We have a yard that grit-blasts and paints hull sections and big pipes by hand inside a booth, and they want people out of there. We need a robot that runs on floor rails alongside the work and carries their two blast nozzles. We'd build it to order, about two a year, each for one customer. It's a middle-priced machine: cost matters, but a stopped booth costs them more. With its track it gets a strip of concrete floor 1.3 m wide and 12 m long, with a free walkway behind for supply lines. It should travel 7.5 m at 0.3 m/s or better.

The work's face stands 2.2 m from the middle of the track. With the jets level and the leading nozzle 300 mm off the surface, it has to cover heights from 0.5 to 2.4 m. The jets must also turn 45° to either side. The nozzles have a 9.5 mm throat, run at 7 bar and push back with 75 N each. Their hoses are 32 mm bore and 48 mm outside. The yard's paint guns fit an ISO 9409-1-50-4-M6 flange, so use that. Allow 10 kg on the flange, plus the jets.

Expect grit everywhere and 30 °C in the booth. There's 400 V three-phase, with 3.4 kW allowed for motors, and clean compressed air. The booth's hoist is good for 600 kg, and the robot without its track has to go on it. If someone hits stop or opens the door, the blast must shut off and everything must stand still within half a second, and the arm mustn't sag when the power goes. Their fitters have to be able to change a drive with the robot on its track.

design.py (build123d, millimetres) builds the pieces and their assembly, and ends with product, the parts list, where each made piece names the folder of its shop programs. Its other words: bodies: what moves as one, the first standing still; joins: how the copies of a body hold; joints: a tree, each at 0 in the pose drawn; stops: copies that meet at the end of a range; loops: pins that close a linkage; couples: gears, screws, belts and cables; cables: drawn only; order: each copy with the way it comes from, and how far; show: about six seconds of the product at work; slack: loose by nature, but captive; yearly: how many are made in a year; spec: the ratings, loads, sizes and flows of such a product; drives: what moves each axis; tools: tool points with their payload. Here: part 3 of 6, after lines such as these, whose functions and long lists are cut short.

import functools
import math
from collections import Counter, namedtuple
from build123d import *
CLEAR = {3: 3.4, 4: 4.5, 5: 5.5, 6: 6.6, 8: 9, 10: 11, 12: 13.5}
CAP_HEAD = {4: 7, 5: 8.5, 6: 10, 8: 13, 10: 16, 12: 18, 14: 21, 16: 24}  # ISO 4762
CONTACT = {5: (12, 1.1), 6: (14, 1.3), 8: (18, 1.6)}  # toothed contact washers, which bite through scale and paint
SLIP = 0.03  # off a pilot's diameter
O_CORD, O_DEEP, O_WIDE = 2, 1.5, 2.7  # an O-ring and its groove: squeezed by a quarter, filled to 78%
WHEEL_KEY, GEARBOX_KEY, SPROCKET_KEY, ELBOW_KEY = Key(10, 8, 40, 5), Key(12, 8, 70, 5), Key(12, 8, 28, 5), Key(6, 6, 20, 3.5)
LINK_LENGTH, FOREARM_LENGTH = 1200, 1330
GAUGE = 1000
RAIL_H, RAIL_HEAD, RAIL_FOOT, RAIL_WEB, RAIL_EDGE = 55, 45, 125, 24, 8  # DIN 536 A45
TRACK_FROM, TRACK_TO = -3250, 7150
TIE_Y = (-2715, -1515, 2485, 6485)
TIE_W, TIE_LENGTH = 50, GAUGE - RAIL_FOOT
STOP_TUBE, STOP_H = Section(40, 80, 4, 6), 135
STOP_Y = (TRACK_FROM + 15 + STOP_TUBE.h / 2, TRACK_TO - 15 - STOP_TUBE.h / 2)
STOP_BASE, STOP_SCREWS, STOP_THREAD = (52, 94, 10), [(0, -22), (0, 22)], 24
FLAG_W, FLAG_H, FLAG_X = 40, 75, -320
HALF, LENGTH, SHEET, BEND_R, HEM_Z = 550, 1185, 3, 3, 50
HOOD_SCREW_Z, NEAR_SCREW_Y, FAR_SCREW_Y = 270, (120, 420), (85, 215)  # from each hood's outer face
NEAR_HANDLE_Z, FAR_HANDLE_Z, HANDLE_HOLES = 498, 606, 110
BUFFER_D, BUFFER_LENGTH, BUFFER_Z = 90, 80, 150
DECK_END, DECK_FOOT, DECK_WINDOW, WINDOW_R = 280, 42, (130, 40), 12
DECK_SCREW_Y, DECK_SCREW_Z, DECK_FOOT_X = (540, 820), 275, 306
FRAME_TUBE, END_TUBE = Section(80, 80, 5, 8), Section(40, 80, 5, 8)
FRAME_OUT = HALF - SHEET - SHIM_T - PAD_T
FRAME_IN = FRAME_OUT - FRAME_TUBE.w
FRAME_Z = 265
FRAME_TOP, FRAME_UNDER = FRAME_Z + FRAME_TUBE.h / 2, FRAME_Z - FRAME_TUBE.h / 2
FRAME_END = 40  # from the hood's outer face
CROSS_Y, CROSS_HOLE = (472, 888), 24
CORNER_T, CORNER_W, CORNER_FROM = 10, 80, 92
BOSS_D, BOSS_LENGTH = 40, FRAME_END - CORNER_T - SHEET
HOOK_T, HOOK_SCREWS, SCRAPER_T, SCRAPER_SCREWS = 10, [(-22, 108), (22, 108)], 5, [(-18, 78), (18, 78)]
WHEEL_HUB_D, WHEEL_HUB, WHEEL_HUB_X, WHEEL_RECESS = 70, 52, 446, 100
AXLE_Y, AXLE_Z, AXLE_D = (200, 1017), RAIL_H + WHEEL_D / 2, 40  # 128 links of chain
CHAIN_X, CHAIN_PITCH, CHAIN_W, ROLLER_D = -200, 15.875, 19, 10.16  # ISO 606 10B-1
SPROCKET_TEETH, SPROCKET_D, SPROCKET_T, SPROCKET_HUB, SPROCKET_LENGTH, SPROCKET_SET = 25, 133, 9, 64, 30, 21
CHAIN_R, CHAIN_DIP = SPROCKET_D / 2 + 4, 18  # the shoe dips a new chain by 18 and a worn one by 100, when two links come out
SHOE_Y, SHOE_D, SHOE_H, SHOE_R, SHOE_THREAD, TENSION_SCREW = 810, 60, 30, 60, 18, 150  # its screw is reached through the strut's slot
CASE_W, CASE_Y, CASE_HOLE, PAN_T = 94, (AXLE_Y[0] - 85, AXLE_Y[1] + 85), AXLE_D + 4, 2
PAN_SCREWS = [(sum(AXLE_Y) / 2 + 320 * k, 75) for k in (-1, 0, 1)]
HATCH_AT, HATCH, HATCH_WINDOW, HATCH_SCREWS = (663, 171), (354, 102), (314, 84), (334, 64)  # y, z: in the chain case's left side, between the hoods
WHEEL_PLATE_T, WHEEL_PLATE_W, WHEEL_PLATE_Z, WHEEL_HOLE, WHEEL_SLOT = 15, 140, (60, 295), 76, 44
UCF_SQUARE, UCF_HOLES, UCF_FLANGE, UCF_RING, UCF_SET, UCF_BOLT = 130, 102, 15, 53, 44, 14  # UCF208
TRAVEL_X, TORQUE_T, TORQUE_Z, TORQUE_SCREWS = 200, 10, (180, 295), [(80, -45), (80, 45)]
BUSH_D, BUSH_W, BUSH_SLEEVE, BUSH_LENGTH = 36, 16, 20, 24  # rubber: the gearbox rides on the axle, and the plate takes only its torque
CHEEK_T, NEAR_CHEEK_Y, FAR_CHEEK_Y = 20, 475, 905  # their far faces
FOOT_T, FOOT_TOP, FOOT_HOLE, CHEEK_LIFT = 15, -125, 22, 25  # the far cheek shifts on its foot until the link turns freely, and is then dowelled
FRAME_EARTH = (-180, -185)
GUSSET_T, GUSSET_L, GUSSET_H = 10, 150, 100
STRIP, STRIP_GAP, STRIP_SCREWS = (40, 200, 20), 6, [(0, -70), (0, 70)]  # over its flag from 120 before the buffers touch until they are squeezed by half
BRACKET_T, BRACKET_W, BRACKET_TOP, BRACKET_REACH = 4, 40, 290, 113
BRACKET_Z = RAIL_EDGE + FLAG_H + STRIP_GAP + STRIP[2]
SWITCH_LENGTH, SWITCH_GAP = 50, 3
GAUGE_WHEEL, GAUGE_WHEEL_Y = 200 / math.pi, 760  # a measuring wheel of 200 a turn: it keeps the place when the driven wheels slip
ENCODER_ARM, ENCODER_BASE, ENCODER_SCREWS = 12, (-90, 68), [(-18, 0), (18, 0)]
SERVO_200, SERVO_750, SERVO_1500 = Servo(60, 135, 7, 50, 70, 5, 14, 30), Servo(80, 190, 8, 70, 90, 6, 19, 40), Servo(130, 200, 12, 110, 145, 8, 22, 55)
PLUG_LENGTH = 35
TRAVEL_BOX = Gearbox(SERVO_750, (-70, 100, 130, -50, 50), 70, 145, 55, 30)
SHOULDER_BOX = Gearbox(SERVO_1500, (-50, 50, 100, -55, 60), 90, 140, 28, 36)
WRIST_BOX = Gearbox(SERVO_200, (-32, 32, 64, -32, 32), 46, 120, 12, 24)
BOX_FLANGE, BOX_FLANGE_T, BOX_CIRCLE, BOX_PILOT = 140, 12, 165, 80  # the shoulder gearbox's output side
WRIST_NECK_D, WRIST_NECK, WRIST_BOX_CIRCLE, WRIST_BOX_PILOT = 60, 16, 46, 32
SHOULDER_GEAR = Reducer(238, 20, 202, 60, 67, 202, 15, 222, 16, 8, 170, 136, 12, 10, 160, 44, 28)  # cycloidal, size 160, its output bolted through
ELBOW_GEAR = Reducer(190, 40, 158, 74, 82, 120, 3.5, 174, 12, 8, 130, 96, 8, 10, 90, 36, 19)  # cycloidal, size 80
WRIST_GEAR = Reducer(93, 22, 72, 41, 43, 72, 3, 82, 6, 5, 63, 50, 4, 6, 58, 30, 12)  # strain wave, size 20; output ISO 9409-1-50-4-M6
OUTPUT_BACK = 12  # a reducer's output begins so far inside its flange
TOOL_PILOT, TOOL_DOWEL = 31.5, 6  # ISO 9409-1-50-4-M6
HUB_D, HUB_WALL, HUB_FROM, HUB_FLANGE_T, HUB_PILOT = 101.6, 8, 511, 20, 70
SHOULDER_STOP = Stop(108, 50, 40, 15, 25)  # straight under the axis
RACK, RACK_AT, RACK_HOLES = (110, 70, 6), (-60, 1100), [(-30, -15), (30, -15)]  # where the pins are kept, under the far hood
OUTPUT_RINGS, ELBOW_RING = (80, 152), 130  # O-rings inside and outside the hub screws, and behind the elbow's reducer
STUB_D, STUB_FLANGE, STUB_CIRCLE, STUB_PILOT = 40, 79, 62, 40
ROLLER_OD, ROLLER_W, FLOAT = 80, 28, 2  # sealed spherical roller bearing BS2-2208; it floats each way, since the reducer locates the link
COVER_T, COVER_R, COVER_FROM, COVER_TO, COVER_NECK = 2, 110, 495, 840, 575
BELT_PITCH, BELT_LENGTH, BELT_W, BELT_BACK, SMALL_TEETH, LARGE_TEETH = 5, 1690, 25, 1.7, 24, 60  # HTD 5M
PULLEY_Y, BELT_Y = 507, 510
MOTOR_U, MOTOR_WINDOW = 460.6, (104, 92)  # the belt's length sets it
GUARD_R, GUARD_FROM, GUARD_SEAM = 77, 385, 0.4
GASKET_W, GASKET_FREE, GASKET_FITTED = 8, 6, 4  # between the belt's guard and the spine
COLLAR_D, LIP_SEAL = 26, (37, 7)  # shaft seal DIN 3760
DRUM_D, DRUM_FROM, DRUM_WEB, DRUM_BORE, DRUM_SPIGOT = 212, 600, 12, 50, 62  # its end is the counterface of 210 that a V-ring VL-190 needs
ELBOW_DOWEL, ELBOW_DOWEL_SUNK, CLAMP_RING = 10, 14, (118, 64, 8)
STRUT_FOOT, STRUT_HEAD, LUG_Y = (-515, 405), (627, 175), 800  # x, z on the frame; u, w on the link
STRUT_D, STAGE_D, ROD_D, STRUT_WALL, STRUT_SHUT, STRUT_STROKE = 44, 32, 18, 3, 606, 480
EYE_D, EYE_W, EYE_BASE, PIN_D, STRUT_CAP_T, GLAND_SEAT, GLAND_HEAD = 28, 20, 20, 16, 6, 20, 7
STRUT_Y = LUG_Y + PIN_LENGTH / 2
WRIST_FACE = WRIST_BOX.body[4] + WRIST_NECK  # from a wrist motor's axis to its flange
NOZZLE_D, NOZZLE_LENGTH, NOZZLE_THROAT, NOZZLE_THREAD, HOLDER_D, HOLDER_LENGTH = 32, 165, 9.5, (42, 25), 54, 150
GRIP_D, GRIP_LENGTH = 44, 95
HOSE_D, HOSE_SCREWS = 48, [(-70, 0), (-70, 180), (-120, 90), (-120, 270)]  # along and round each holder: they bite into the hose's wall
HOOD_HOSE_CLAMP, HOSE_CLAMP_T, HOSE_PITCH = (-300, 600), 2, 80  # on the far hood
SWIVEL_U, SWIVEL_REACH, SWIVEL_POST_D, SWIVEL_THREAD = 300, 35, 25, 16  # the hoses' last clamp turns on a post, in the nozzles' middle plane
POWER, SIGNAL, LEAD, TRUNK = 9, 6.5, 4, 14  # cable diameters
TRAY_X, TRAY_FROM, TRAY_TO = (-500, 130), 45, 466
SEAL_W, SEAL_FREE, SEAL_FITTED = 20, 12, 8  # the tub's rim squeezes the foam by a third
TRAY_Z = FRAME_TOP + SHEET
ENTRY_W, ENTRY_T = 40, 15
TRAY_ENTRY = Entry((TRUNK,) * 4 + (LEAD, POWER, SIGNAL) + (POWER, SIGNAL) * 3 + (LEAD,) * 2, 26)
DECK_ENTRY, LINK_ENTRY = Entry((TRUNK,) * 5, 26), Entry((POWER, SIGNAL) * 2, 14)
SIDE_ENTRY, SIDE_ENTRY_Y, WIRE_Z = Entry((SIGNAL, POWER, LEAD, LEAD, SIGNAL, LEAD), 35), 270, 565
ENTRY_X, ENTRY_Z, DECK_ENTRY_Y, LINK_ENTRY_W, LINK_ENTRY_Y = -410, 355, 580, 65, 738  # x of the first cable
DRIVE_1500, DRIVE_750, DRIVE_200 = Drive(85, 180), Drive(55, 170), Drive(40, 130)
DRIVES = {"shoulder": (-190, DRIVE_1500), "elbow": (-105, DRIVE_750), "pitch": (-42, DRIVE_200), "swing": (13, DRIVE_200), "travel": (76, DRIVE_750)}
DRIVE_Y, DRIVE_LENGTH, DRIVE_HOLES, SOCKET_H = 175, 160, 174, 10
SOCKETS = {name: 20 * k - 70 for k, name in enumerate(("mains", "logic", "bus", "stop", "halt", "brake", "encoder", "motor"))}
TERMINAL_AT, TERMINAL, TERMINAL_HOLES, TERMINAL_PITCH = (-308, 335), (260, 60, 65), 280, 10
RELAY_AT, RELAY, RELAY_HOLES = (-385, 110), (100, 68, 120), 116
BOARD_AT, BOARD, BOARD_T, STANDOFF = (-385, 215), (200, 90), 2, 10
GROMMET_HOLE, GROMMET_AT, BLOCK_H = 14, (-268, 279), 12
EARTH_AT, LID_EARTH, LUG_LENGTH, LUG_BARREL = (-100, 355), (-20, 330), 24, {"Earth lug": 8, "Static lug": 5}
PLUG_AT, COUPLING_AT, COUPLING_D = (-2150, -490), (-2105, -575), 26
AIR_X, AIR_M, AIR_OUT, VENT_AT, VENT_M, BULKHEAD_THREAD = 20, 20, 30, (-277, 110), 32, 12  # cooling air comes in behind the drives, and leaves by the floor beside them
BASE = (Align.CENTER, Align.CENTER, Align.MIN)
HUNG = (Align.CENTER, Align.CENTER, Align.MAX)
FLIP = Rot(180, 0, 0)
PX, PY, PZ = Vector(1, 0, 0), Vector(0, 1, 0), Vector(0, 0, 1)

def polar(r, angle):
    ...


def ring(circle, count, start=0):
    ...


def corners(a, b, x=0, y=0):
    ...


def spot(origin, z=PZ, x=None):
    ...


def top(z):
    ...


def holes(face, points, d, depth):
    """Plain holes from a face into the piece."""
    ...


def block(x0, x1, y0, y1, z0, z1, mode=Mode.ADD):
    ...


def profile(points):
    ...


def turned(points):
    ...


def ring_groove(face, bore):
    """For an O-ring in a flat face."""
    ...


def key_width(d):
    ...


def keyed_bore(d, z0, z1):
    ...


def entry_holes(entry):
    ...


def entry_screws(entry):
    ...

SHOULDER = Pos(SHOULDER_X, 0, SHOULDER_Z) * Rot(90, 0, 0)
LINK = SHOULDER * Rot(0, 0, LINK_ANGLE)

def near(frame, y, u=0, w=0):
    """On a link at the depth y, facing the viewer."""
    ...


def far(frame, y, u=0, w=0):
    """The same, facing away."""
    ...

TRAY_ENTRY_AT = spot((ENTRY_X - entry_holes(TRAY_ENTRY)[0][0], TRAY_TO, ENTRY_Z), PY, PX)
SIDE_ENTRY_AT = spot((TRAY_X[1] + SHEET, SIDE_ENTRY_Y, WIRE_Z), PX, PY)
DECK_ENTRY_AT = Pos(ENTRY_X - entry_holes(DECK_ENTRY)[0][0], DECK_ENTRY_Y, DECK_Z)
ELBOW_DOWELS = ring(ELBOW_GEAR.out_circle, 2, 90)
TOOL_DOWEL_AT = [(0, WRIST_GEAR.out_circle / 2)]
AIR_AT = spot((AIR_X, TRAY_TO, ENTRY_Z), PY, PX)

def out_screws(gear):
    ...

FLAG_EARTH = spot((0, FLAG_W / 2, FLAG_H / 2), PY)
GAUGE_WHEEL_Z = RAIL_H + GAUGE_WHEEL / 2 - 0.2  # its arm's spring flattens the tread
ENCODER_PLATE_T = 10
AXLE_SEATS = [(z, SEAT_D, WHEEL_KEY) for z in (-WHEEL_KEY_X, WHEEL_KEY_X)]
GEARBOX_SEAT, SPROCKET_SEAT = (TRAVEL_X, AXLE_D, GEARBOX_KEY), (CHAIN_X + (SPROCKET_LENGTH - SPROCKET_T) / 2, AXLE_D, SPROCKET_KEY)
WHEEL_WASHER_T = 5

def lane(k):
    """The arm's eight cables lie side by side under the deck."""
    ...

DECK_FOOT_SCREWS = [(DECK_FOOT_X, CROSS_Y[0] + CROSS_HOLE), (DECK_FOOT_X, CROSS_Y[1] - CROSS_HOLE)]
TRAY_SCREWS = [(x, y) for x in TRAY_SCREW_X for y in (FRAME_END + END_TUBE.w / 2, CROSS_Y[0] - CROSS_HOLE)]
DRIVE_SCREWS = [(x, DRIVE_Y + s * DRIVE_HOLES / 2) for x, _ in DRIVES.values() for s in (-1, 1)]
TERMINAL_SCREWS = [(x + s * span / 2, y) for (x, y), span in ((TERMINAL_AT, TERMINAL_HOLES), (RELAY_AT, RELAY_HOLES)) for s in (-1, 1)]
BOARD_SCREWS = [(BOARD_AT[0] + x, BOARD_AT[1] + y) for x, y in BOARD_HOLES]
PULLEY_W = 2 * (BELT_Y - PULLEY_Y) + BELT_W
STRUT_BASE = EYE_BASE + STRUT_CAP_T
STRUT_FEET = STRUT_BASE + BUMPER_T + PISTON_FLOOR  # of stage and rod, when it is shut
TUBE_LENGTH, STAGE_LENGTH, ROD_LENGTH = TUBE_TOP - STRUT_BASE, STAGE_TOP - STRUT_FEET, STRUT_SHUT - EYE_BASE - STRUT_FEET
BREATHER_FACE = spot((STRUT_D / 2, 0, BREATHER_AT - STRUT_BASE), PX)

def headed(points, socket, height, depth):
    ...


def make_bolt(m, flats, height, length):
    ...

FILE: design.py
def make_bearing_insert():
    with BuildPart() as insert:
        revolve(profile([(AXLE_D / 2 + 0.01, 2, 1), (UCF_RING / 2, 2), (UCF_RING / 2, 10.05), (33.95, 10.05), (33.95, 29.95), (UCF_RING / 2, 29.95), (UCF_RING / 2, 51), (AXLE_D / 2 + 0.01, 51, 1)]), Axis.Z)
        holes(spot((UCF_RING / 2, 0, UCF_SET), PX), [(0, 0)], 8, 10)
    return insert.part


def make_sprocket():
    with BuildPart() as sprocket:
        with BuildSketch():
            Circle(SPROCKET_D / 2)
            with PolarLocations(CHAIN_PITCH / 2 / math.sin(math.pi / SPROCKET_TEETH), SPROCKET_TEETH):
                Circle(ROLLER_D / 2 + 0.1, mode=Mode.SUBTRACT)
                Rectangle(ROLLER_D, ROLLER_D, align=(Align.MIN, Align.CENTER), mode=Mode.SUBTRACT)
        extrude(amount=SPROCKET_T)
        Cylinder(SPROCKET_HUB / 2, SPROCKET_LENGTH, align=BASE)
        holes(top(SPROCKET_LENGTH), [(0, 0)], AXLE_D + 0.02, SPROCKET_LENGTH)
        block(0, AXLE_D / 2 + 3.3, -SPROCKET_KEY.width / 2, SPROCKET_KEY.width / 2, 0, SPROCKET_LENGTH, Mode.SUBTRACT)
        holes(spot((0, SPROCKET_HUB / 2, SPROCKET_SET), PY), [(0, 0)], 8, SPROCKET_HUB / 2)
    return sprocket.part


def make_chain():
    """Its links are drawn as one band over the teeth and under the shoe."""
    wheels, shoe = [Vector(0, 0), Vector(AXLE_Y[1] - AXLE_Y[0], 0)], Vector(SHOE_Y - AXLE_Y[0], CHAIN_R - CHAIN_DIP + SHOE_R)
    leave = [Vector(*polar(1, math.degrees(math.atan2((shoe - c).Y, (shoe - c).X) + hand * math.acos((CHAIN_R + SHOE_R) / (shoe - c).length)))) for c, hand in zip(wheels, (1, -1))]
    with BuildPart() as chain:
        for r, width, mode in ((CHAIN_R, CHAIN_W, Mode.ADD), (SPROCKET_D / 2 + 0.02, SPROCKET_T + 0.6, Mode.SUBTRACT), (CHAIN_R - 14.5, CHAIN_W, Mode.SUBTRACT)):
            dip = CHAIN_R + SHOE_R - r
            with BuildSketch():
                with BuildLine():
                    for c, up, out in zip(wheels, leave, (-PX, PX)):
                        ThreePointArc(c - PY * r, c + out * r, c + up * r)
                        Line(c + up * r, shoe - up * dip)
                    ThreePointArc(shoe - leave[0] * dip, shoe - PY * dip, shoe - leave[1] * dip)
                    Line(*(c - PY * r for c in wheels))
                make_face()
            extrude(amount=width / 2, both=True, mode=mode)
    return chain.part


def make_torque_bush():
    """Drawn free: it is pressed into the plate."""
    return turned([(BUSH_SLEEVE / 2, -BUSH_W / 2), (BUSH_D / 2 + 0.2, -BUSH_W / 2, 1.5), (BUSH_D / 2 + 0.2, BUSH_W / 2, 1.5), (BUSH_SLEEVE / 2, BUSH_W / 2)])


ENCODER_Z = FRAME_IN - GAUGE / 2  # its arm's back, from the wheel's middle


def encoder_shaft(play):
    return [(0, ENCODER_Z - 20 - play), (8 + play, ENCODER_Z - 20 - play), (8 + play, ENCODER_Z + play), (5 + play, ENCODER_Z + play), (5 + play, 0), (0, 0)]


def make_track_encoder():
    """Its sprung arm is drawn fast to the base."""
    with BuildPart() as encoder:
        with BuildSketch(top(ENCODER_Z)):
            SlotCenterPoint(Vector(*ENCODER_BASE) / 2, (0, 0), 30)
            with Locations(ENCODER_BASE):
                RectangleRounded(60, 40, 5)
        extrude(amount=ENCODER_ARM)
        revolve(profile([(0, ENCODER_Z - 42), (29, ENCODER_Z - 42, 2), (29, ENCODER_Z), (0, ENCODER_Z)]), Axis.Z)
        revolve(profile(encoder_shaft(0.05)), Axis.Z, mode=Mode.SUBTRACT)
        holes(Pos(*ENCODER_BASE, ENCODER_Z + ENCODER_ARM), ENCODER_SCREWS, CLEAR[6], ENCODER_ARM)
    return encoder.part


def make_measuring_wheel():
    with BuildPart() as disc:
        revolve(profile(encoder_shaft(0)), Axis.Z)
        revolve(profile([(0, -22), (10, -22), (10, -12), (GAUGE_WHEEL / 2, -12, 1), (GAUGE_WHEEL / 2, 12, 1), (0, 12)]), Axis.Z)
    return disc.part


def servo_plugs(s):
    return [(0, -0.22 * s.square), (0, 0.22 * s.square)]  # power and brake, encoder


def make_servo(s):
    """Flange at z = 0; behind it stator, brake, encoder and two plugs."""
    waist = s.circle - CAP_HEAD[s.screw] - 3
    with BuildPart() as case:
        with BuildSketch():
            RectangleRounded(s.square, s.square, 4)
        extrude(amount=-s.flange)
        for start, end, less in ((s.flange, 0.55 * s.length, 0), (0.55 * s.length, 0.56 * s.length, 2), (0.56 * s.length, 0.82 * s.length, 0)):
            with BuildSketch(top(-start)):
                Rectangle(s.square - less, s.square - less)
                Rectangle(waist - less, waist - less, rotation=45, mode=Mode.INTERSECT)
            extrude(amount=start - end)
        revolve(profile([(0, -s.length), (waist / 2 - 1, -s.length, 3), (waist / 2 - 1, -0.82 * s.length), (0, -0.82 * s.length)]), Axis.Z)
        with Locations(*[(*p, -s.length) for p in servo_plugs(s)]):
            Cylinder(10, PLUG_LENGTH, align=HUNG)
        revolve(profile([(0, 0), ((s.pilot - SLIP) / 2, 0), ((s.pilot - SLIP) / 2, 3, 0.5), (0, 3)]), Axis.Z)
        revolve(profile(rotor_profile(s, 0.05)), Axis.Z, mode=Mode.SUBTRACT)
        holes(top(0), ring(s.circle, 4, 45), CLEAR[s.screw], s.flange)
    return case.part


def rotor_profile(s, play):
    journal, core, end = s.shaft / 2 + 3 + play, 0.28 * s.square + play, 0.53 * s.length + play
    return [(0, -end), (core, -end), (core, play - 18), (journal, play - 18), (journal, 3.5), (0, 3.5)]


def make_servo_shaft(s):
    with BuildPart() as shaft:
        revolve(profile(rotor_profile(s, 0)), Axis.Z)
        revolve(profile([(0, 0), (s.shaft / 2 - 0.005, 0), (s.shaft / 2 - 0.005, s.reach, 0.6), (0, s.reach)]), Axis.Z)
        block(s.shaft / 2 - 2, s.shaft / 2 + 2, 0.01 - key_width(s.shaft) / 2, key_width(s.shaft) / 2 - 0.01, 9, s.reach - 3)
        if s is SERVO_750:
            holes(top(s.reach), [(0, 0)], 6, 18)
    return shaft.part


def motor_place(box):
    return spot((box.reach, 0, 0), -PX, PZ)


WHEEL_RIM = 5


def sleeve_profile(box, play):
    r, z, end = box.sleeve / 2 + play, box.servo.reach + 4, box.reach - box.output / 2 - WHEEL_RIM - 0.3 + 20 * play
    return [(0, 5 - 30 * play), (r, 5 - 30 * play), (r, z - play), (r + 3, z - play), (r + 3, z + 10 + play), (r, z + 10 + play), (r, end - 6), (r - 6, end), (0, end)]


def gearbox_body(box):
    """A right-angle gearbox: output along z, motor on +x."""
    s, (x0, x1, width, z0, z1) = box.servo, box.body
    with BuildPart() as case:
        block(x0, x1, -width / 2, width / 2, z0, z1)
        chamfer(case.edges().filter_by(Axis.Z), width / 12)
        with BuildSketch(motor_place(box)):
            Circle(box.neck / 2)
        extrude(amount=box.reach - x1)
        with BuildSketch(motor_place(box)):
            RectangleRounded(s.square, s.square, 4)
        extrude(amount=14)
        holes(motor_place(box) * FLIP, [(0, 0)], s.pilot, 4)
        revolve(motor_place(box) * profile(sleeve_profile(box, 0.05)), motor_place(box).z_axis, mode=Mode.SUBTRACT)
        Cylinder(box.output / 2 + WHEEL_RIM + 0.5, 12.1, mode=Mode.SUBTRACT)
        holes(motor_place(box) * FLIP, ring(s.circle, 4, 45), s.screw, 14)
    return case.part


def make_gearbox_input(box):
    with BuildPart() as sleeve:
        revolve(profile(sleeve_profile(box, 0)), Axis.Z)
        keyed_bore(box.servo.shaft, 5, box.servo.reach + 1)
    return sleeve.part


def make_travel_gearbox():
    z0, z1 = TRAVEL_BOX.body[3:]
    with BuildPart() as case:
        add(gearbox_body(TRAVEL_BOX))
        holes(top(z1), [(0, 0)], TRAVEL_BOX.output + 0.1, z1 - z0)
        holes(top(z1), TORQUE_SCREWS, 10, 20)
    return case.part


def make_hollow_shaft():
    z0, z1 = TRAVEL_BOX.body[3:]
    with BuildPart() as shaft:
        Cylinder(TRAVEL_BOX.output / 2, z1 - z0)
        Cylinder(TRAVEL_BOX.output / 2 + WHEEL_RIM, 12)
        holes(top(z1), [(0, 0)], AXLE_D + 0.02, z1 - z0)
        block(0, AXLE_D / 2 + 3.3, -GEARBOX_KEY.width / 2, GEARBOX_KEY.width / 2, z0, z1, Mode.SUBTRACT)
    return shaft.part


SHOULDER_FACE = SHOULDER_BOX.body[4] + BOX_FLANGE_T


def make_shoulder_gearbox():
    with BuildPart() as case:
        add(gearbox_body(SHOULDER_BOX))
        with BuildSketch(top(SHOULDER_FACE)):
            Rectangle(BOX_FLANGE, BOX_FLANGE)
            Circle(BOX_CIRCLE / 2 + 10, mode=Mode.INTERSECT)
        extrude(amount=-BOX_FLANGE_T)
        revolve(profile([(0, SHOULDER_FACE), ((BOX_PILOT - SLIP) / 2, SHOULDER_FACE), ((BOX_PILOT - SLIP) / 2, SHOULDER_FACE + 8, 1), (0, SHOULDER_FACE + 8)]), Axis.Z)
        holes(top(SHOULDER_FACE + 8), [(0, 0)], SHOULDER_BOX.output + 0.1, SHOULDER_FACE + 8 + 30.05)
        holes(top(SHOULDER_FACE), ring(BOX_CIRCLE, 4, 45), CLEAR[8], BOX_FLANGE_T)
    return case.part


def make_wrist_gearbox():
    with BuildPart() as case:
        add(gearbox_body(WRIST_BOX))
        revolve(profile([(0, WRIST_BOX.body[4]), (WRIST_NECK_D / 2, WRIST_BOX.body[4]), (WRIST_NECK_D / 2, WRIST_FACE, 0.8), ((WRIST_BOX_PILOT - SLIP) / 2, WRIST_FACE),
                         ((WRIST_BOX_PILOT - SLIP) / 2, WRIST_FACE + 3, 0.5), (0, WRIST_FACE + 3)]), Axis.Z)
        holes(top(WRIST_FACE + 3), [(0, 0)], WRIST_BOX.output + 0.1, WRIST_FACE + 3 + 20.05)
        holes(top(WRIST_FACE), ring(WRIST_BOX_CIRCLE, 4, 45), 5, 14)
    return case.part


def make_gearbox_output(box, z0, z1):
    d = box.output
    with BuildPart() as shaft:
        revolve(profile([(0, z0), (d / 2 - 0.005, z0), (d / 2 - 0.005, z1, 0.6), (0, z1)]), Axis.Z)
        Cylinder(d / 2 + WHEEL_RIM, 12)
        block(d / 2 - 2, d / 2 + 1.5, 0.01 - key_width(d) / 2, key_width(d) / 2 - 0.01, z1 - d - 2, z1 - 2)
    return shaft.part

def output_profile(g, play):
    r, z0, z1 = g.output / 2 + play, OUTPUT_BACK - play, g.nose_end - 8 + play
    return [(0, z0), (r + 2, z0), (r + 2, z1), (r, z1), (r, g.length), (0, g.length)]


def make_reducer_case(g):
    """z = 0 is the back of its flange."""
    with BuildPart() as case:
        revolve(profile([(g.room / 2, -g.pilot_length), ((g.pilot - SLIP) / 2, -g.pilot_length, 0.8), ((g.pilot - SLIP) / 2, 0), (g.outside / 2, 0, 0.8), (g.outside / 2, g.flange, 0.8),
                         ((g.nose - SLIP) / 2, g.flange), ((g.nose - SLIP) / 2, g.nose_end, 1), (g.room / 2, g.nose_end)]), Axis.Z)
        revolve(profile(output_profile(g, 0.05)), Axis.Z, mode=Mode.SUBTRACT)
        holes(top(g.flange), ring(g.circle, g.screws), CLEAR[g.screw], g.flange)
        if g is ELBOW_GEAR:
            ring_groove(FLIP, ELBOW_RING)
    return case.part


def gear_span(g):
    return {SHOULDER_GEAR: (-10, 35), ELBOW_GEAR: (10, 46), WRIST_GEAR: (0, 20)}[g]


def gear_profile(g, play):
    r, z0, z1 = g.gear / 2 + play, gear_span(g)[0], gear_span(g)[1] + play
    return [(0, z0), (r, z0), (r, z1 - 5 - 2 * play), (r + 2, z1 - 5 - 2 * play), (r + 2, z1), (0, z1)]


def out_thread(g):
    return 2 * g.out_screw


def make_reducer_output(g):
    with BuildPart() as output:
        revolve(profile(output_profile(g, 0)), Axis.Z)
        revolve(profile(gear_profile(g, 0.05)), Axis.Z, mode=Mode.SUBTRACT)
        holes(top(g.length), out_screws(g), *((CLEAR[g.out_screw], g.length) if g is SHOULDER_GEAR else (g.out_screw, out_thread(g))))
        if g is WRIST_GEAR:
            revolve(profile([(0, g.length - 6), (r := TOOL_PILOT / 2, g.length - 6), (r, g.length - 0.6), (r + 0.6, g.length), (0, g.length)]), Axis.Z, mode=Mode.SUBTRACT)
            holes(top(g.length), TOOL_DOWEL_AT, TOOL_DOWEL, 8)
        else:
            revolve(profile([(0, g.length), (r := ((HUB_PILOT if g is SHOULDER_GEAR else DRUM_BORE) - SLIP) / 2, g.length), (r, g.length + 8, 1), (0, g.length + 8)]), Axis.Z)
        if g is ELBOW_GEAR:
            holes(top(g.length), ELBOW_DOWELS, ELBOW_DOWEL, ELBOW_DOWEL_SUNK)
        if g is SHOULDER_GEAR:
            for bore in OUTPUT_RINGS:
                ring_groove(top(g.length), bore)
    return output.part


def make_v_ring(seat, section, height):
    """Drawn as fitted: it is made a tenth smaller than its seat and stretched on. The lip ends at z = 0."""
    r, lip = seat / 2 - 0.2, seat / 2 + section + 0.5
    return turned([(r, -height), (r + section, -height), (r + section, -0.45 * height), (r + 0.35 * section, -0.4 * height), (lip, -1), (lip, 0), (lip - 1.2, 0), (r, -0.35 * height)])


def make_lip_seal():
    r, outside, width = COLLAR_D / 2, LIP_SEAL[0] / 2 + 0.1, LIP_SEAL[1]
    return turned([(r + 1, 0), (outside, 0, 0.5), (outside, width), (outside - 1.5, width), (outside - 1.5, 1.5), (r + 2, 1.5), (r + 2, width - 1.5), (r, width - 2), (r, width - 2.5), (r + 1, width - 4)])


def make_stop_pad(stop):
    with BuildPart() as pad:
        Box(stop.length, stop.pad_w, stop.pad, align=BASE)
    return pad.part


def make_reducer_input(g):
    z0, z1 = gear_span(g)
    with BuildPart() as gear:
        revolve(profile(gear_profile(g, 0)), Axis.Z)
        keyed_bore(g.shaft, z0, z1 - 3)
    return gear.part


def tip_radius(teeth):
    return teeth * BELT_PITCH / math.pi / 2 - 0.57


def make_pulley(teeth, bore, hub=None):
    """hub: its diameter and the length over all, if it has one."""
    r, flange = tip_radius(teeth), BELT_Y - PULLEY_Y - 1
    with BuildPart() as pulley:
        with BuildSketch():
            Circle(r)
            with PolarLocations(r - 0.6, teeth):
                Circle(1.6, mode=Mode.SUBTRACT)
        extrude(amount=PULLEY_W)
        with Locations(top(0), top(PULLEY_W - flange)):
            Cylinder(r + 3, flange, align=BASE)
        if hub:
            Cylinder(hub[0] / 2, hub[1], align=BASE)
        keyed_bore(bore, 0, hub[1] if hub else PULLEY_W)
    return pulley.part


def make_belt():
    """Its teeth lie in the pulleys' grooves; only the back is drawn."""
    span = LINK_LENGTH - MOTOR_U
    lean = math.degrees(math.asin((tip_radius(LARGE_TEETH) - tip_radius(SMALL_TEETH)) / span))
    with BuildPart() as belt:
        for more, mode in ((BELT_BACK, Mode.ADD), (0.02, Mode.SUBTRACT)):
            a, b = tip_radius(SMALL_TEETH) + more, tip_radius(LARGE_TEETH) + more
            small, large = [Vector(*polar(a, s * (90 + lean))) for s in (1, -1)], [Vector(*polar(b, s * (90 + lean))) + PX * span for s in (1, -1)]
            with BuildSketch():
                with BuildLine():
                    ThreePointArc(small[0], (-a, 0), small[1])
                    Line(small[1], large[1])
                    ThreePointArc(large[1], (span + b, 0), large[0])
                    Line(large[0], small[0])
                make_face()
            extrude(amount=BELT_W, dir=PZ, mode=mode)
    return belt.part


def make_guard_gasket():
    """Stuck on the spine, under the belt guard's edge; drawn free."""
    span, r = LINK_LENGTH - GUARD_FROM, GUARD_R - COVER_T / 2
    with BuildPart() as gasket:
        with BuildSketch(Pos(GUARD_FROM + span / 2, 0)):
            SlotCenterToCenter(span, 2 * r + GASKET_W)
            SlotCenterToCenter(span, 2 * r - GASKET_W, mode=Mode.SUBTRACT)
        extrude(amount=GASKET_FREE)
    return gasket.part


def make_tube_plug():
    s = STOP_TUBE
    with BuildPart() as plug:
        with BuildSketch():
            RectangleRounded(s.w, s.h, s.r)
        extrude(amount=4)
        with BuildSketch():
            RectangleRounded(s.w - 2 * s.wall + 0.08, s.h - 2 * s.wall + 0.08, s.r - s.wall)
        extrude(amount=-14)
    return plug.part


def make_buffer():
    return turned([(0, -25), (6, -25, 0.8), (6, 0), (BUFFER_D / 2, 0), (BUFFER_D / 2, BUFFER_LENGTH, 6), (14, BUFFER_LENGTH), (12, BUFFER_LENGTH - 6), (0, BUFFER_LENGTH - 6)])


HANDLE_T = 3


def make_handle():
    """A chest handle; its bail swings up, but is drawn fast to the plate."""
    with BuildPart() as handle:
        with BuildSketch():
            RectangleRounded(HANDLE_HOLES + 24, 30, 5)
        extrude(amount=HANDLE_T)
        with Locations(spot((0, 0, 8), PX)):
            Cylinder(7, 84)
        with BuildLine(Plane.XY.offset(8.5)) as bail:
            FilletPolyline((-34, 0), (-34, -46), (34, -46), (34, 0), radius=14)
        with BuildSketch(spot((-34, 0, 8.5), PY)):
            Circle(4.5)
        sweep(path=bail.line)
        holes(top(HANDLE_T), [(-HANDLE_HOLES / 2, 0), (HANDLE_HOLES / 2, 0)], CLEAR[5], HANDLE_T)
    return handle.part


def make_switch():
    """Inductive, M12 x 1, for steel and aluminium alike; it senses at z = 0."""
    return turned([(0, 0), (6, 0, 0.6), (6, SWITCH_LENGTH - 6), (4, SWITCH_LENGTH), (0, SWITCH_LENGTH)])


STRIP_OUTLET = spot((STRIP[0] / 2, -40, STRIP[2] / 2), PX)


def make_sensor_strip():
    """Inductive; it senses a flag anywhere under its length."""
    with BuildPart() as strip:
        Box(*STRIP, align=BASE)
        chamfer(strip.edges().filter_by(Axis.X).group_by(Axis.Z)[0], 4)
        with Locations(STRIP_OUTLET):
            Cylinder(5, 10, align=BASE)
        holes(top(STRIP[2]), STRIP_SCREWS, 5, 12)
    return strip.part


def make_grommet(t):
    r = GROMMET_HOLE / 2
    return turned([(LEAD / 2 + 0.5, -2), (r + 0.8, -2, 0.5), (r + 0.8, 0), (r, 0), (r, t), (r + 2, t), (r + 2, t + 2, 1), (LEAD / 2 + 0.5, t + 2)])


def make_edge_trim(size, t):
    """Lines a cable window."""
    with BuildPart() as trim:
        for z0, z1, more, mode in ((-2, 0, 0.8, Mode.ADD), (0, t, 0, Mode.ADD), (t, t + 2, 4, Mode.ADD), (-2, t + 2, -2, Mode.SUBTRACT)):
            with BuildSketch(top(z0)):
                RectangleRounded(size[0] + 2 * more, size[1] + 2 * more, WINDOW_R + more)
            extrude(amount=z1 - z0, mode=mode)
    return trim.part


def make_lid_seal():
    """Stuck under the lid, over the middle of the tub's rim; drawn free."""
    a, b = TRAY_X[1] - TRAY_X[0] + SHEET, TRAY_TO - TRAY_FROM - SHEET
    with BuildPart() as seal:
        with BuildSketch():
            Rectangle(a + SEAL_W, b + SEAL_W)
            Rectangle(a - SEAL_W, b - SEAL_W, mode=Mode.SUBTRACT)
        extrude(amount=-SEAL_FREE)
    return seal.part


def roller_row(play):
    return [(STUB_D / 2, 0), (26.5 + play, 0), (26.5 + play, 6 - play), (33 + play, 6 - play), (33 + play, ROLLER_W - 6 + play), (26.5 + play, ROLLER_W - 6 + play), (26.5 + play, ROLLER_W), (STUB_D / 2, ROLLER_W)]


def make_roller_outer_ring():
    return turned([(ROLLER_OD / 2, 0, 1), (ROLLER_OD / 2, ROLLER_W, 1), *roller_row(0.04)[-2:0:-1]])


def make_entry(entry):
    with BuildPart() as frame:
        with BuildSketch():
            RectangleRounded(2 * entry_screws(entry)[1][0] + 16, ENTRY_W, 6)
        extrude(amount=ENTRY_T)
        for at, d in zip(entry_holes(entry), entry.cables):
            holes(top(ENTRY_T), [at], d + 0.4, ENTRY_T)
        holes(top(ENTRY_T), entry_screws(entry), CLEAR[5], ENTRY_T)
    return frame.part


def make_drive(d):
    with BuildPart() as drive:
        Box(d.width, DRIVE_HOLES + 14, 4, align=BASE)
        Box(d.width, DRIVE_LENGTH, d.height, align=BASE)
        for k in range(4):  # its heat sink
            block(d.width / 2 - 14, d.width / 2, -DRIVE_LENGTH / 2, DRIVE_LENGTH / 2, 10 + 14 * k, 18 + 14 * k, Mode.SUBTRACT)
        with Locations(*[(0, y, d.height) for y in SOCKETS.values()]):
            Box(24, 18, SOCKET_H, align=BASE)
        holes(top(4), [(0, -DRIVE_HOLES / 2), (0, DRIVE_HOLES / 2)], CLEAR[5], 4)
    return drive.part


def make_safety_relay():
    with BuildPart() as relay:
        Box(RELAY_HOLES + 14, 35, 4, align=BASE)
        Box(*RELAY, align=BASE)
        holes(top(4), [(-RELAY_HOLES / 2, 0), (RELAY_HOLES / 2, 0)], CLEAR[5], 4)
    return relay.part


def make_terminal_strip():
    """Its blocks are drawn all of one width."""
    with BuildPart() as strip:
        Box(TERMINAL_HOLES + 16, 35, 4, align=BASE)
        Box(*TERMINAL, align=BASE)
        with Locations((0, 0, TERMINAL[2])):
            with GridLocations(TERMINAL_PITCH, 0, TERMINAL[0] // TERMINAL_PITCH - 1, 1):
                Box(1, TERMINAL[1], 6, mode=Mode.SUBTRACT)
        holes(top(4), [(-TERMINAL_HOLES / 2, 0), (TERMINAL_HOLES / 2, 0)], CLEAR[5], 4)
    return strip.part


PLUG = (90, 110, 56)


def make_plug():
    with BuildPart() as hood:
        Box(*PLUG, align=BASE)
        fillet(hood.edges().filter_by(Axis.X), 8)
        block(-PLUG[0] / 2 - 14, -PLUG[0] / 2, -42, 42, 12, PLUG[2] - 12)
    return hood.part


def make_air_coupling():
    """The hose ends at z = 0."""
    r = COUPLING_D / 2
    return turned([(3.6, 0), (9, 0, 1), (9, 22), (r, 22, 1), (r, 38, 1), (6, 38), (6, 46), (4.7, 47), (4.7, 50), (6, 51), (5, 58), (3.6, 58)])


def make_nozzle():
    d, length = NOZZLE_THREAD
    return turned([(16, -length), (d / 2, -length, 1), (d / 2, 0), (NOZZLE_D / 2, 0), (NOZZLE_D / 2, NOZZLE_LENGTH, 2), (7.5, NOZZLE_LENGTH), (NOZZLE_THROAT / 2, 45), (NOZZLE_THROAT / 2, 35), (12, 0)])


HOSE_SCREW_FACES = [spot((*polar(HOLDER_D / 2, angle + 45), z), Vector(*polar(1, angle + 45))) for z, angle in HOSE_SCREWS]


def make_nozzle_holder():
    """For hose of 32 x 48."""
    d, length, r = *NOZZLE_THREAD, HOSE_D / 2
    with BuildPart() as holder:
        revolve(profile([(r, -HOLDER_LENGTH), (HOLDER_D / 2, -HOLDER_LENGTH, 1.5), (HOLDER_D / 2, 0, 4), (d / 2, 0), (d / 2, -length), (16, -length), (16, -length - 10), (r, -length - 10)]), Axis.Z)
        for face in HOSE_SCREW_FACES:
            holes(face, [(0, 0)], 3.2, HOLDER_D / 4)
    return holder.part


HOSE_RING_R = HOSE_D / 2 + 4


def hose_rings(z):
    """For both blast hoses, which run along x."""
    with Locations(*[spot((0, s * HOSE_PITCH / 2, z), PX) for s in (-1, 1)]):
        Cylinder(HOSE_RING_R, 20)
        Cylinder(HOSE_D / 2, 20, mode=Mode.SUBTRACT)


def make_hose_clamp():
    with BuildPart() as clamp:
        Box(20, HOSE_PITCH, HOSE_CLAMP_T, align=BASE)
        hose_rings(HOSE_RING_R + 0.5)
        holes(top(HOSE_CLAMP_T), [(0, 0)], CLEAR[6], HOSE_CLAMP_T)
    return clamp.part


SWIVEL_PIN, SWIVEL_HUB = 12, (8, 50)


def make_swivel_stud():
    low, high = SWIVEL_HUB[0] - 0.1, SWIVEL_HUB[1] + 0.1
    return headed([(0, -SWIVEL_THREAD), (5, -SWIVEL_THREAD, 0.6), (5, 0), (11, 0), (11, low), (SWIVEL_PIN / 2, low), (SWIVEL_PIN / 2, high), (10, high), (10, high + 7, 1), (0, high + 7)], 6, high + 7, 5)


def make_swivel_clamp():
    """Turns on its stud as the hoses lead it."""
    with BuildPart() as clamp:
        with BuildSketch(top(SWIVEL_HUB[0])):
            Circle(HOSE_PITCH / 2 - HOSE_RING_R + 2)
            Circle(SWIVEL_PIN / 2 + 0.05, mode=Mode.SUBTRACT)
        extrude(amount=SWIVEL_HUB[1] - SWIVEL_HUB[0])
        hose_rings(SWIVEL_REACH)
    return clamp.part


def make_air_inlet():
    """Outside, a push-in socket for the hose; inside the wall, its thread and a diffuser."""
    with BuildPart() as inlet:
        add(make_bolt(AIR_M, 27, 7, BULKHEAD_THREAD))
        revolve(profile([(0, -55), (8.5, -55, 2), (8.5, 0), (11, 0), (11, AIR_OUT, 1), (0, AIR_OUT)]), Axis.Z)
        holes(top(AIR_OUT), [(0, 0)], 10, AIR_OUT + 50)
        holes(spot((8.5, 0, 0), PX, -PZ), [(z, 0) for z in (22, 33, 44)], 7, 17)
    return inlet.part


def make_air_vent():
    """Its flap opens at 2 mbar, and shuts when the air stops."""
    with BuildPart() as vent:
        add(make_bolt(VENT_M, 41, 7, BULKHEAD_THREAD))
        revolve(profile([(0, 0), (20, 0), (20, 25, 3), (0, 25)]), Axis.Z)
        holes(top(25), [(0, 0)], 25, 25 + BULKHEAD_THREAD)
        with Locations(top(15)):
            Cylinder(13, 1)
    return vent.part


def make_cable_tie(a, b, r):
    """Round a bundle of a x b that runs along z."""
    with BuildPart() as tie:
        with BuildSketch():
            RectangleRounded(a + 3, b + 3, r + 1.5)
            with Locations((0, b / 2 + 3.5)):
                Rectangle(9, 6)
            RectangleRounded(a, b, r, mode=Mode.SUBTRACT)
        extrude(amount=4, both=True)
    return tie.part


def make_grip():
    return turned([(0, -12), (4, -12, 0.6), (4, 0), (10, 0), (10, 8), (GRIP_D / 2, 10, 2), (GRIP_D / 2, GRIP_LENGTH, 4), (0, GRIP_LENGTH)])


# ================================================================ where each copy stands, and on which body
COPIES, WHERE, BODIES = {}, {}, {"track": []}


def fit(piece, body, *places):
    """Stands copies of a piece on a body, and gives their names."""
    names = []
    for place in places:
        COPIES.setdefault(piece, []).append(place)
        names.append(f"{piece}-{len(COPIES[piece])}")
        WHERE[names[-1]] = place
    BODIES.setdefault(body, []).extend(names)
    return names


def on(face, points, z=0):
    return [face * Pos(*p, z) for p in points]


def behind(face, points, z=0):
    return [place * FLIP for place in on(face, points, z)]


def way(place):
    return place.z_axis.direction


def put(names, side=None, travel=0):
    return [{"put": names, **({"from": side, "travel": travel} if side else {})}]


def along(names, travel, sign=1):
    """Steps that bring each copy in along its own z; those that come the same way go in together."""
    ways = {}
    for name in names:
        ways.setdefault(tuple(round(sign * v, 5) + 0 for v in way(WHERE[name])), []).append(name)
    return [{"put": some, "from": side, "travel": travel} for side, some in ways.items()]


def group(name, steps, *path):
    """Built aside, then brought in; the path runs from its place outward."""
    return [{"group": name, "steps": steps}, {"put": ["@" + name], **({"path": list(path)} if len(path) > 1 else {"from": path[0].normalized(), "travel": path[0].length})}]


def joined(how, these, those):
    count = max(len(these), len(those))
    return [[these[k * len(these) // count], those[k * len(those) // count], how] for k in range(count)]


def key_on(shaft, seat):
    z, d, key = seat
    return shaft * spot((d / 2 - key.sunk, 0, z), PX, PZ)


def clinch(sheet, faces):
    """Presses a nut in behind each of these holes in a sheet of the carriage, and gives the steps."""
    nuts = fit("Clinch nut", "carriage", *[face * top(-SHEET) * FLIP for face in faces])
    JOINS.extend(joined("press", nuts, sheet))
    return along(nuts, 10)


def bonded(screw, m, body, faces, travel):
    """Screws on contact washers, which also earth what they hold."""
    return along(fit(f"Contact washer M{m}", body, *faces), travel) + along(fit(screw, body, *[face * top(CONTACT[m][1]) for face in faces]), travel)


def earth_point(lug_name, fastener, body, face, travel):
    """Contact washer, lug, and a nut or screw. Gives the steps, and the place where the lead leaves the lug."""
    on_washer, barrel = face * top(CONTACT[6][1]), LUG_BARREL[lug_name]
    steps = along(fit("Contact washer M6", body, face), travel) + along(fit(lug_name, body, on_washer), travel) + along(fit(fastener, body, on_washer * top(1)), travel)
    return steps, on_washer * spot((-LUG_LENGTH, 0, barrel / 2 + 0.3), -PX)


def hose_clamps(body, faces):
    return along(fit("Hose clamp", body, *faces), 20) + along(fit("Cover screw", body, *[face * top(HOSE_CLAMP_T) for face in faces]), 70)


def entry_on(sheet, name, place, entry):
    screws = entry_screws(entry)
    return clinch(sheet, on(place, screws)) + along(fit(name, "carriage", place), 30) + along(fit("Entry screw", "carriage", *on(place, screws, ENTRY_T)), 25)


def o_ring(bore, body, face):
    """Stuck with grease into the groove of this face."""
    return along(fit(f"O-ring {bore:g}", body, face * top(-O_DEEP / 2)), 20)


# Every screw is set with medium thread locker, which also seals those that pass into a grease room. The wrist flanges are set on flange sealant.
SIDES = (-1, 1)
ORDER, JOINS = [], []

# ---------------------------------------------------------------- track
rails = fit("Rail", "track", *[spot((s * GAUGE / 2, TRACK_TO, 0), -PY, PX) for s in SIDES])
ties = fit("Tie", "track", *[spot((-TIE_LENGTH / 2, y, RAIL_EDGE / 2), PX, PY) for y in TIE_Y])
STOPS_AT = [Pos(s * GAUGE / 2, y, RAIL_H) for s in SIDES for y in STOP_Y]
stop_bases, end_stops = fit("End stop base", "track", *STOPS_AT), fit("End stop", "track", *[at * top(STOP_BASE[2]) for at in STOPS_AT])
flags = fit("Limit flag", "track", *[Pos(FLAG_X, y, RAIL_EDGE) for y in (TIE_Y[0], TIE_Y[-1])])
JOINS += joined("weld", ties, rails[:1]) + joined("weld", ties, rails[1:])  # basic electrodes; the rail's foot is preheated to 250 C and cools under a blanket
JOINS += joined("weld", end_stops, stop_bases) + joined("weld", flags, ties[::3])  # MAG fillets
tube_plugs = fit("Tube plug", "track", *[WHERE[stop] * top(STOP_H) for stop in end_stops])
JOINS += joined("press", tube_plugs, end_stops)
ORDER += put(rails) + put(ties, PZ, 80) + put(flags, PZ, 100)
for k, (base, stop) in enumerate(zip(stop_bases, end_stops), 1):
    ORDER += group(f"end stop {k}", put([base]) + put([stop], PZ, 20), PZ * 100)
ORDER += along(fit("End stop screw", "track", *[p for at in STOPS_AT for p in on(at, STOP_SCREWS, STOP_BASE[2])]), 180) + along(tube_plugs, 25)
ORDER += bonded("Earth screw", 6, "track", [WHERE[flag] * FLAG_EARTH for flag in flags], 20)

# ---------------------------------------------------------------- frame
ENDS = [spot((0, 0, 0), -PY, PX), spot((0, LENGTH, 0), PY, -PX)]  # the hoods' outer faces
CORNERS = [end * Pos(s * GAUGE / 2, 0) for end in ENDS for s in SIDES]
left_member = fit("Left side member", "carriage", spot((FRAME_TUBE.w / 2 - FRAME_OUT, FRAME_END, FRAME_Z), PY, -PX))
right_member = fit("Right side member", "carriage", spot((FRAME_OUT - FRAME_TUBE.w / 2, LENGTH - FRAME_END, FRAME_Z), -PY, PX))
near_cross, far_cross, near_end, far_end = (
    fit(name, "carriage", spot((-FRAME_IN, y, FRAME_Z), PX, PY))
    for name, y in (("Near cross member", CROSS_Y[0]), ("Far cross member", CROSS_Y[1]), ("Near end member", FRAME_END + END_TUBE.w / 2), ("Far end member", LENGTH - FRAME_END - END_TUBE.w / 2)))
crosses, members = near_cross + far_cross + near_end + far_end, left_member + right_member
corner_plates = fit("Corner plate", "carriage", *[c * top(-FRAME_END) for c in CORNERS])
bosses = fit("Buffer boss", "carriage", *[c * Pos(0, BUFFER_Z, CORNER_T - FRAME_END) for c in CORNERS])
HUBS = [spot((s * (FRAME_IN - WHEEL_PLATE_T), y, AXLE_Z), s * PX, s * PY) for y in AXLE_Y for s in SIDES]
wheel_plates = fit("Wheel plate", "carriage", *HUBS)
PADS = [spot((s * FRAME_OUT, y, HOOD_SCREW_Z), s * PX, PY) for s in SIDES for y in (*NEAR_SCREW_Y, *(LENGTH - y for y in FAR_SCREW_Y))]
pads = fit("Hood pad", "carriage", *PADS)
TORQUE_X = TRAVEL_X + TRAVEL_BOX.body[4] + (BUSH_LENGTH - TORQUE_T) / 2
torque_plate = fit("Torque plate", "carriage", spot((TORQUE_X, AXLE_Y[0], AXLE_Z), PX, PY))
BRACKETS = [Pos(FLAG_X, y - FRAME_TUBE.w / 2, BRACKET_Z) * Rot(0, 0, 180) for y in CROSS_Y]
brackets = fit("Switch bracket", "carriage", *BRACKETS)
near_cheek = fit("Near cheek", "carriage", near(SHOULDER, NEAR_CHEEK_Y))
STOP_AT = far(SHOULDER, NEAR_CHEEK_Y) * Pos(0, SHOULDER_STOP.r)
shoulder_stop, cheek_foot = fit("Shoulder stop", "carriage", STOP_AT), fit("Cheek foot", "carriage", near(SHOULDER, FAR_CHEEK_Y + FOOT_T))
ENCODER_AT = spot((GAUGE / 2, GAUGE_WHEEL_Y, GAUGE_WHEEL_Z), PX, PY)
ENCODER_FACE = ENCODER_AT * Pos(*ENCODER_BASE, ENCODER_Z)
encoder_plate = fit("Encoder plate", "carriage", ENCODER_FACE * top(-ENCODER_PLATE_T))
gussets = fit("Gusset", "carriage", *[spot((FRAME_IN + FRAME_TUBE.w / 2 - s * GUSSET_T / 2, y, FRAME_TOP), s * PX, s * PY) for s, y in zip(SIDES, (NEAR_CHEEK_Y - CHEEK_T, FAR_CHEEK_Y + FOOT_T))])
FOOT = Pos(STRUT_FOOT[0], 0, STRUT_FOOT[1]) * Rot(90, 0, 0)
strut_foot, pin_rack = fit("Strut foot", "carriage", near(FOOT, LUG_Y)), fit("Pin rack", "carriage", Pos(*RACK_AT, FRAME_TOP))
uprights = near_cheek + cheek_foot
JOINS += (joined("weld", crosses, left_member) + joined("weld", crosses, right_member) + joined("weld", corner_plates, members + members[::-1]) + joined("weld", bosses, corner_plates)
          + joined("weld", wheel_plates, members * 2) + joined("weld", pads, members) + joined("weld", torque_plate, near_cross + near_end) + joined("weld", brackets, near_cross + far_cross)
          + joined("weld", uprights, near_cross + far_cross) + joined("weld", uprights, right_member) + joined("weld", gussets, uprights) + joined("weld", shoulder_stop, near_cheek)
          + joined("weld", gussets + encoder_plate, right_member) + joined("weld", strut_foot, left_member) + joined("weld", pin_rack, far_end))  # MAG fillets
chassis = (put(left_member) + put(crosses, PX, 60) + put(right_member, PX, 60) + along(corner_plates, 40) + along(bosses, 40) + put(wheel_plates + torque_plate + brackets + encoder_plate, -PZ, 220)
           + along(pads, 30) + put(uprights + strut_foot + pin_rack, PZ, 60) + put(gussets, PZ, 380) + put(shoulder_stop, PY, 40))

chain_case, tension_boss = fit("Chain case", "carriage", Pos(CHAIN_X, 0)), fit("Tension boss", "carriage", Pos(CHAIN_X, SHOE_Y, FRAME_UNDER))
case_sides = [fit(name, "carriage", spot((CHAIN_X + x, 0, 0), PX, PY))[0] for name, x in (("Hatch side", -CASE_W / 2 - SHEET), ("Chain case side", CASE_W / 2))]
PAN_FACES = [[spot((CHAIN_X + s * (CASE_W / 2 + SHEET), y, z), s * PX) for y, z in PAN_SCREWS] for s in SIDES]
HATCH_FACE = spot((CHAIN_X - CASE_W / 2 - SHEET, *HATCH_AT), -PX, PY)
steps = put(chain_case) + along(tension_boss, 20)
for s, side, faces in zip(SIDES, case_sides, (PAN_FACES[0] + on(HATCH_FACE, corners(*HATCH_SCREWS)), PAN_FACES[1])):
    steps += group(side.lower(), put([side]) + clinch([side], faces), PX * (20 * s))
JOINS += joined("weld", case_sides + tension_boss + near_cross + far_cross, chain_case)  # MAG
chassis += group("chain case", steps, -PZ * 250)


# ---------------------------------------------------------------- running gear
def servo(name, s, place, body, rotor):
    return fit(f"{name} servo", body, place), fit(f"{name} servo rotor", rotor, place), fit(f"{name} servo screw", body, *behind(place, ring(s.circle, 4, 45), -s.flange))


AXLES = [spot((0, y, AXLE_Z), PX, PZ) for y in AXLE_Y]
TRAVEL = AXLES[0] * top(TRAVEL_X)
travel_box, hollow_shaft = fit("Travel gearbox", "carriage", TRAVEL), fit("Travel gearbox hollow shaft", "drive axle", TRAVEL)
travel_input = fit("Travel gearbox input", "travel rotor", TRAVEL * motor_place(TRAVEL_BOX))
travel_servo, travel_rotor, travel_screws = servo("Travel", SERVO_750, TRAVEL * motor_place(TRAVEL_BOX), "carriage", "travel rotor")
gearbox_key = fit("Gearbox key", "drive axle", key_on(AXLES[0], GEARBOX_SEAT))
wheels, sprockets = [], []
for name, at, hubs in zip(("Drive axle", "Coupled axle"), AXLES, (HUBS[:2], HUBS[2:])):
    body, seats = name.lower(), [hub * FLIP * Rot(0, 0, 90) for hub in hubs]
    shaft = fit(name, body, at)
    housings, inserts = fit("Flange bearing", "carriage", *seats), fit("Flange bearing insert", body, *seats)
    grubs = fit("Bearing set screw", body, *[seat * spot((AXLE_D / 2 + 8, 0, UCF_SET), PX) for seat in seats])
    bolts = fit("Bearing bolt", "carriage", *[p for seat in seats for p in on(seat, corners(UCF_HOLES, UCF_HOLES), UCF_FLANGE)])
    keys = fit("Wheel key", body, *[key_on(at, seat) for seat in AXLE_SEATS])
    ends = [spot((s * WHEEL_HUB_X, at.position.Y, AXLE_Z), s * PX, PZ) for s in SIDES]
    pair = fit("Wheel", body, ends[0]) + fit("Plain wheel", body, ends[1])
    washers, screws = fit("Wheel washer", body, *[e * top(WHEEL_HUB) for e in ends]), fit("Wheel screw", body, *[e * top(WHEEL_HUB + WHEEL_WASHER_T) for e in ends])
    steps = put(shaft) + (along(gearbox_key, 20) + put(travel_box + hollow_shaft + travel_input, PX, 380) if not wheels else [])
    hub = at * top(CHAIN_X - SPROCKET_T / 2)
    sprockets += fit("Sprocket", body, hub)
    steps += along(fit("Sprocket key", body, key_on(at, SPROCKET_SEAT)), 20) + put(sprockets[-1:], -PX, 340) + along(fit("Sprocket set screw", body, hub * spot((0, AXLE_D / 2 + 10, SPROCKET_SET), PY)), 20)
    steps += put([housings[0], inserts[0]], -PX, 130) + put([housings[1], inserts[1]], PX, 130) + along(grubs, 15)
    chassis += group(body + " set", steps, -PZ * 260) + along(bolts, 70) + [{"put": [key], "path": [PZ * 8, way(end) * 120]} for key, end in zip(keys, ends)] + along(pair, 120) + along(washers, 60) + along(screws, 70)
    wheels += pair
for at in on(TRAVEL, TORQUE_SCREWS, TRAVEL_BOX.body[4]):
    bush = fit("Torque bush", "carriage", at * top(BUSH_LENGTH / 2))
    JOINS += joined("press", bush, torque_plate)
    chassis += put(bush + fit("Torque bush sleeve", "carriage", at), PX, 40)
chassis += along(fit("Torque screw", "carriage", *on(TRAVEL, TORQUE_SCREWS, TRAVEL_BOX.body[4] + BUSH_LENGTH)), 50) + put(travel_servo + travel_rotor, PZ, 90) + along(travel_screws, 25)
SHOE_AT = Pos(CHAIN_X, SHOE_Y, AXLE_Z + CHAIN_R - CHAIN_DIP)
chassis += group("tensioner", put(fit("Tension screw", "carriage", SHOE_AT * top(SHOE_H - 15 + TENSION_SCREW))) + along(fit("Tension nut", "carriage", WHERE[tension_boss[0]] * top(BOSS_LENGTH)), 80, -1), PZ * 120)
chassis += along(fit("Tension shoe", "carriage", SHOE_AT), 170, -1)
chassis += [{"put": fit("Chain", "carriage", spot((CHAIN_X, AXLE_Y[0], AXLE_Z), PX, PY)), "in_place": "threaded"}]  # and shut with its connecting link
chassis += put(fit("Chain pan", "carriage", Pos(CHAIN_X, 0)), -PZ, 100) + along(fit("Hood screw", "carriage", *[face * top(PAN_T) for faces in PAN_FACES for face in faces]), 15)
ORDER += group("chassis", chassis, PZ * 200)

hooks = fit("Hook", "carriage", *[c * (top(CORNER_T - FRAME_END) if s > 0 else top(CORNER_T + HOOK_T - FRAME_END) * Rot(0, 180, 0)) for c, s in zip(CORNERS, SIDES * 2)])
HOOK_FACES = [c * top(CORNER_T + HOOK_T - FRAME_END) for c in CORNERS]
for hook in hooks:
    ORDER += put([hook], PX * -math.copysign(1, WHERE[hook].position.X), 100)
ORDER += along(fit("Hook screw", "carriage", *[p for f in HOOK_FACES for p in on(f, HOOK_SCREWS)]), 30) + along(fit("Scraper", "carriage", *HOOK_FACES), 30)
ORDER += along(fit("Scraper washer", "carriage", *[p for f in HOOK_FACES for p in on(f, SCRAPER_SCREWS, SCRAPER_T)]), 20)
ORDER += along(fit("Scraper screw", "carriage", *[p for f in HOOK_FACES for p in on(f, SCRAPER_SCREWS, SCRAPER_T + 1.6)]), 25)
STRIPS = [b * Pos(0, BRACKET_REACH, -STRIP[2]) * Rot(0, 0, 180) for b in BRACKETS]
ORDER += along(fit("Travel limit switch", "carriage", *STRIPS), 30, -1) + along(fit("Drive screw", "carriage", *[p for at in STRIPS for p in on(at, STRIP_SCREWS, STRIP[2] + BRACKET_T)]), 220)
encoder, measuring_wheel = fit("Track encoder", "carriage", ENCODER_AT), fit("Measuring wheel", "measuring wheel", ENCODER_AT)
ORDER += [{"put": encoder + measuring_wheel, "path": [PZ * 35, PX * 160]}] + along(fit("Encoder screw", "carriage", *on(ENCODER_FACE, ENCODER_SCREWS, ENCODER_ARM)), 100)

# ---------------------------------------------------------------- electrics
tray = fit("Tray", "carriage", Location())
standoffs = fit("Board stand-off", "carriage", *on(top(FRAME_TOP), BOARD_SCREWS))
BOARD_Z = FRAME_TOP + STANDOFF
board = fit("Brake board", "carriage", Pos(*BOARD_AT, BOARD_Z))
amplifiers = [fit(f"Servo drive {dict(zip((DRIVE_1500, DRIVE_750, DRIVE_200), (1500, 750, 200)))[d]} W", "carriage", Pos(x, DRIVE_Y, TRAY_Z))[0] for x, d in DRIVES.values()]
tray_grommet = fit("Tray grommet", "carriage", Pos(*GROMMET_AT, FRAME_TOP))
left_end, right_end = fit("Left tray end", "carriage", Location()), fit("Right tray end", "carriage", Location())
earth_stud = fit("Earth stud", "carriage", Pos(*EARTH_AT, FRAME_TOP))
JOINS += joined("weld", left_end + right_end, tray) + joined("press", standoffs + earth_stud, tray) + joined("snap", tray_grommet, tray)  # MAG, all round
tub = put(tray) + put(left_end, -PX, 20) + put(right_end, PX, 20) + along(standoffs + earth_stud, 20, -1) + clinch(tray, on(top(TRAY_Z), DRIVE_SCREWS + TERMINAL_SCREWS))
for name, face in (("Air inlet", AIR_AT), ("Air vent", Pos(*VENT_AT, FRAME_TOP) * FLIP)):
    tub += along(fit(name, "carriage", face), 70) + along(fit(name + " nut", "carriage", face * top(-SHEET) * FLIP), 70)

steps, TUB_LUG = earth_point("Earth lug", "Earth nut", "carriage", Pos(*EARTH_AT, TRAY_Z), 320)
ORDER += group("electrics", tub + along(tray_grommet, 320) + entry_on(tray, "Tray cable entry", TRAY_ENTRY_AT, TRAY_ENTRY) + entry_on(right_end, "Side cable entry", SIDE_ENTRY_AT, SIDE_ENTRY)
               + along(amplifiers + fit("Terminal strip", "carriage", Pos(*TERMINAL_AT, TRAY_Z)) + fit("Safety relay", "carriage", Pos(*RELAY_AT, TRAY_Z)) + board, 320)
               + along(fit("Drive screw", "carriage", *on(top(TRAY_Z + 4), DRIVE_SCREWS + TERMINAL_SCREWS)), 320) + along(fit("Board screw", "carriage", *on(top(BOARD_Z + BOARD_T), BOARD_SCREWS)), 320)
               + steps, PZ * 350)
steps, FRAME_LUG = earth_point("Earth lug", "Earth screw", "carriage", near(SHOULDER, NEAR_CHEEK_Y - CHEEK_T, *FRAME_EARTH) * Rot(0, 0, -90), 30)
ORDER += bonded("Frame screw", 5, "carriage", on(top(TRAY_Z), TRAY_SCREWS), 320) + steps
deck, deck_trim = fit("Deck", "carriage", Location()), fit("Deck edge trim", "carriage", spot((DECK_END, lane(3), ENTRY_Z), PX, PY))
JOINS += joined("snap", deck_trim, deck)
ORDER += group("deck", put(deck) + entry_on(deck, "Deck cable entry", DECK_ENTRY_AT, DECK_ENTRY) + along(deck_trim, 20), PZ * 420)
ORDER += along(fit("Grit shield", "carriage", spot((FRAME_OUT, 0, 0), PX, PY)), 30)
ORDER += bonded("Frame screw", 5, "carriage", on(top(TRAY_Z), DECK_FOOT_SCREWS) + [spot((s * (FRAME_OUT + SHEET), y, DECK_SCREW_Z), s * PX) for s in SIDES for y in DECK_SCREW_Y], 30)

# ---------------------------------------------------------------- strut
STRUT_A, STRUT_B = near(FOOT, STRUT_Y).position, near(LINK, STRUT_Y, *STRUT_HEAD).position
STRUT_WAY, STRUT_OUT = (STRUT_B - STRUT_A).normalized(), ((STRUT_B - STRUT_A).length - STRUT_SHUT) / 2
STRUT = spot(STRUT_A, STRUT_WAY, PY.cross(STRUT_WAY))
TUBE_AT, STAGE_AT, ROD_AT = (STRUT * top(z) for z in (STRUT_BASE, STRUT_FEET + STRUT_OUT, STRUT_FEET + 2 * STRUT_OUT))  # the stage stays where its wipers' friction leaves it
outer = fit("Strut tube", "strut tube", TUBE_AT) + fit("Strut cap", "strut tube", STRUT * top(EYE_BASE)) + fit("Strut eye", "strut tube", STRUT * spot((0, -EYE_W / 2, 0), PY, PX))
bumper, breather = fit("Strut bumper", "strut tube", TUBE_AT), fit("Strut breather", "strut tube", TUBE_AT * BREATHER_FACE)
stage, stage_piston = fit("Strut stage", "strut stage", STAGE_AT), fit("Stage piston", "strut stage", STAGE_AT)
rod, rod_piston = fit("Strut rod", "strut rod", ROD_AT), fit("Rod piston", "strut rod", ROD_AT)
rod_eye = fit("Strut eye", "strut rod", ROD_AT * spot((0, -EYE_W / 2, ROD_LENGTH + EYE_BASE), PY, -PX))
JOINS += joined("weld", outer[::2], outer[1:2]) + joined("weld", rod_eye, rod)  # TIG
JOINS += joined("glue", stage_piston + rod_piston + bumper, stage + rod + outer[1:2])  # retaining compound; contact adhesive under the bumper
steps = put(rod) + put(rod_eye, STRUT_WAY, 30)
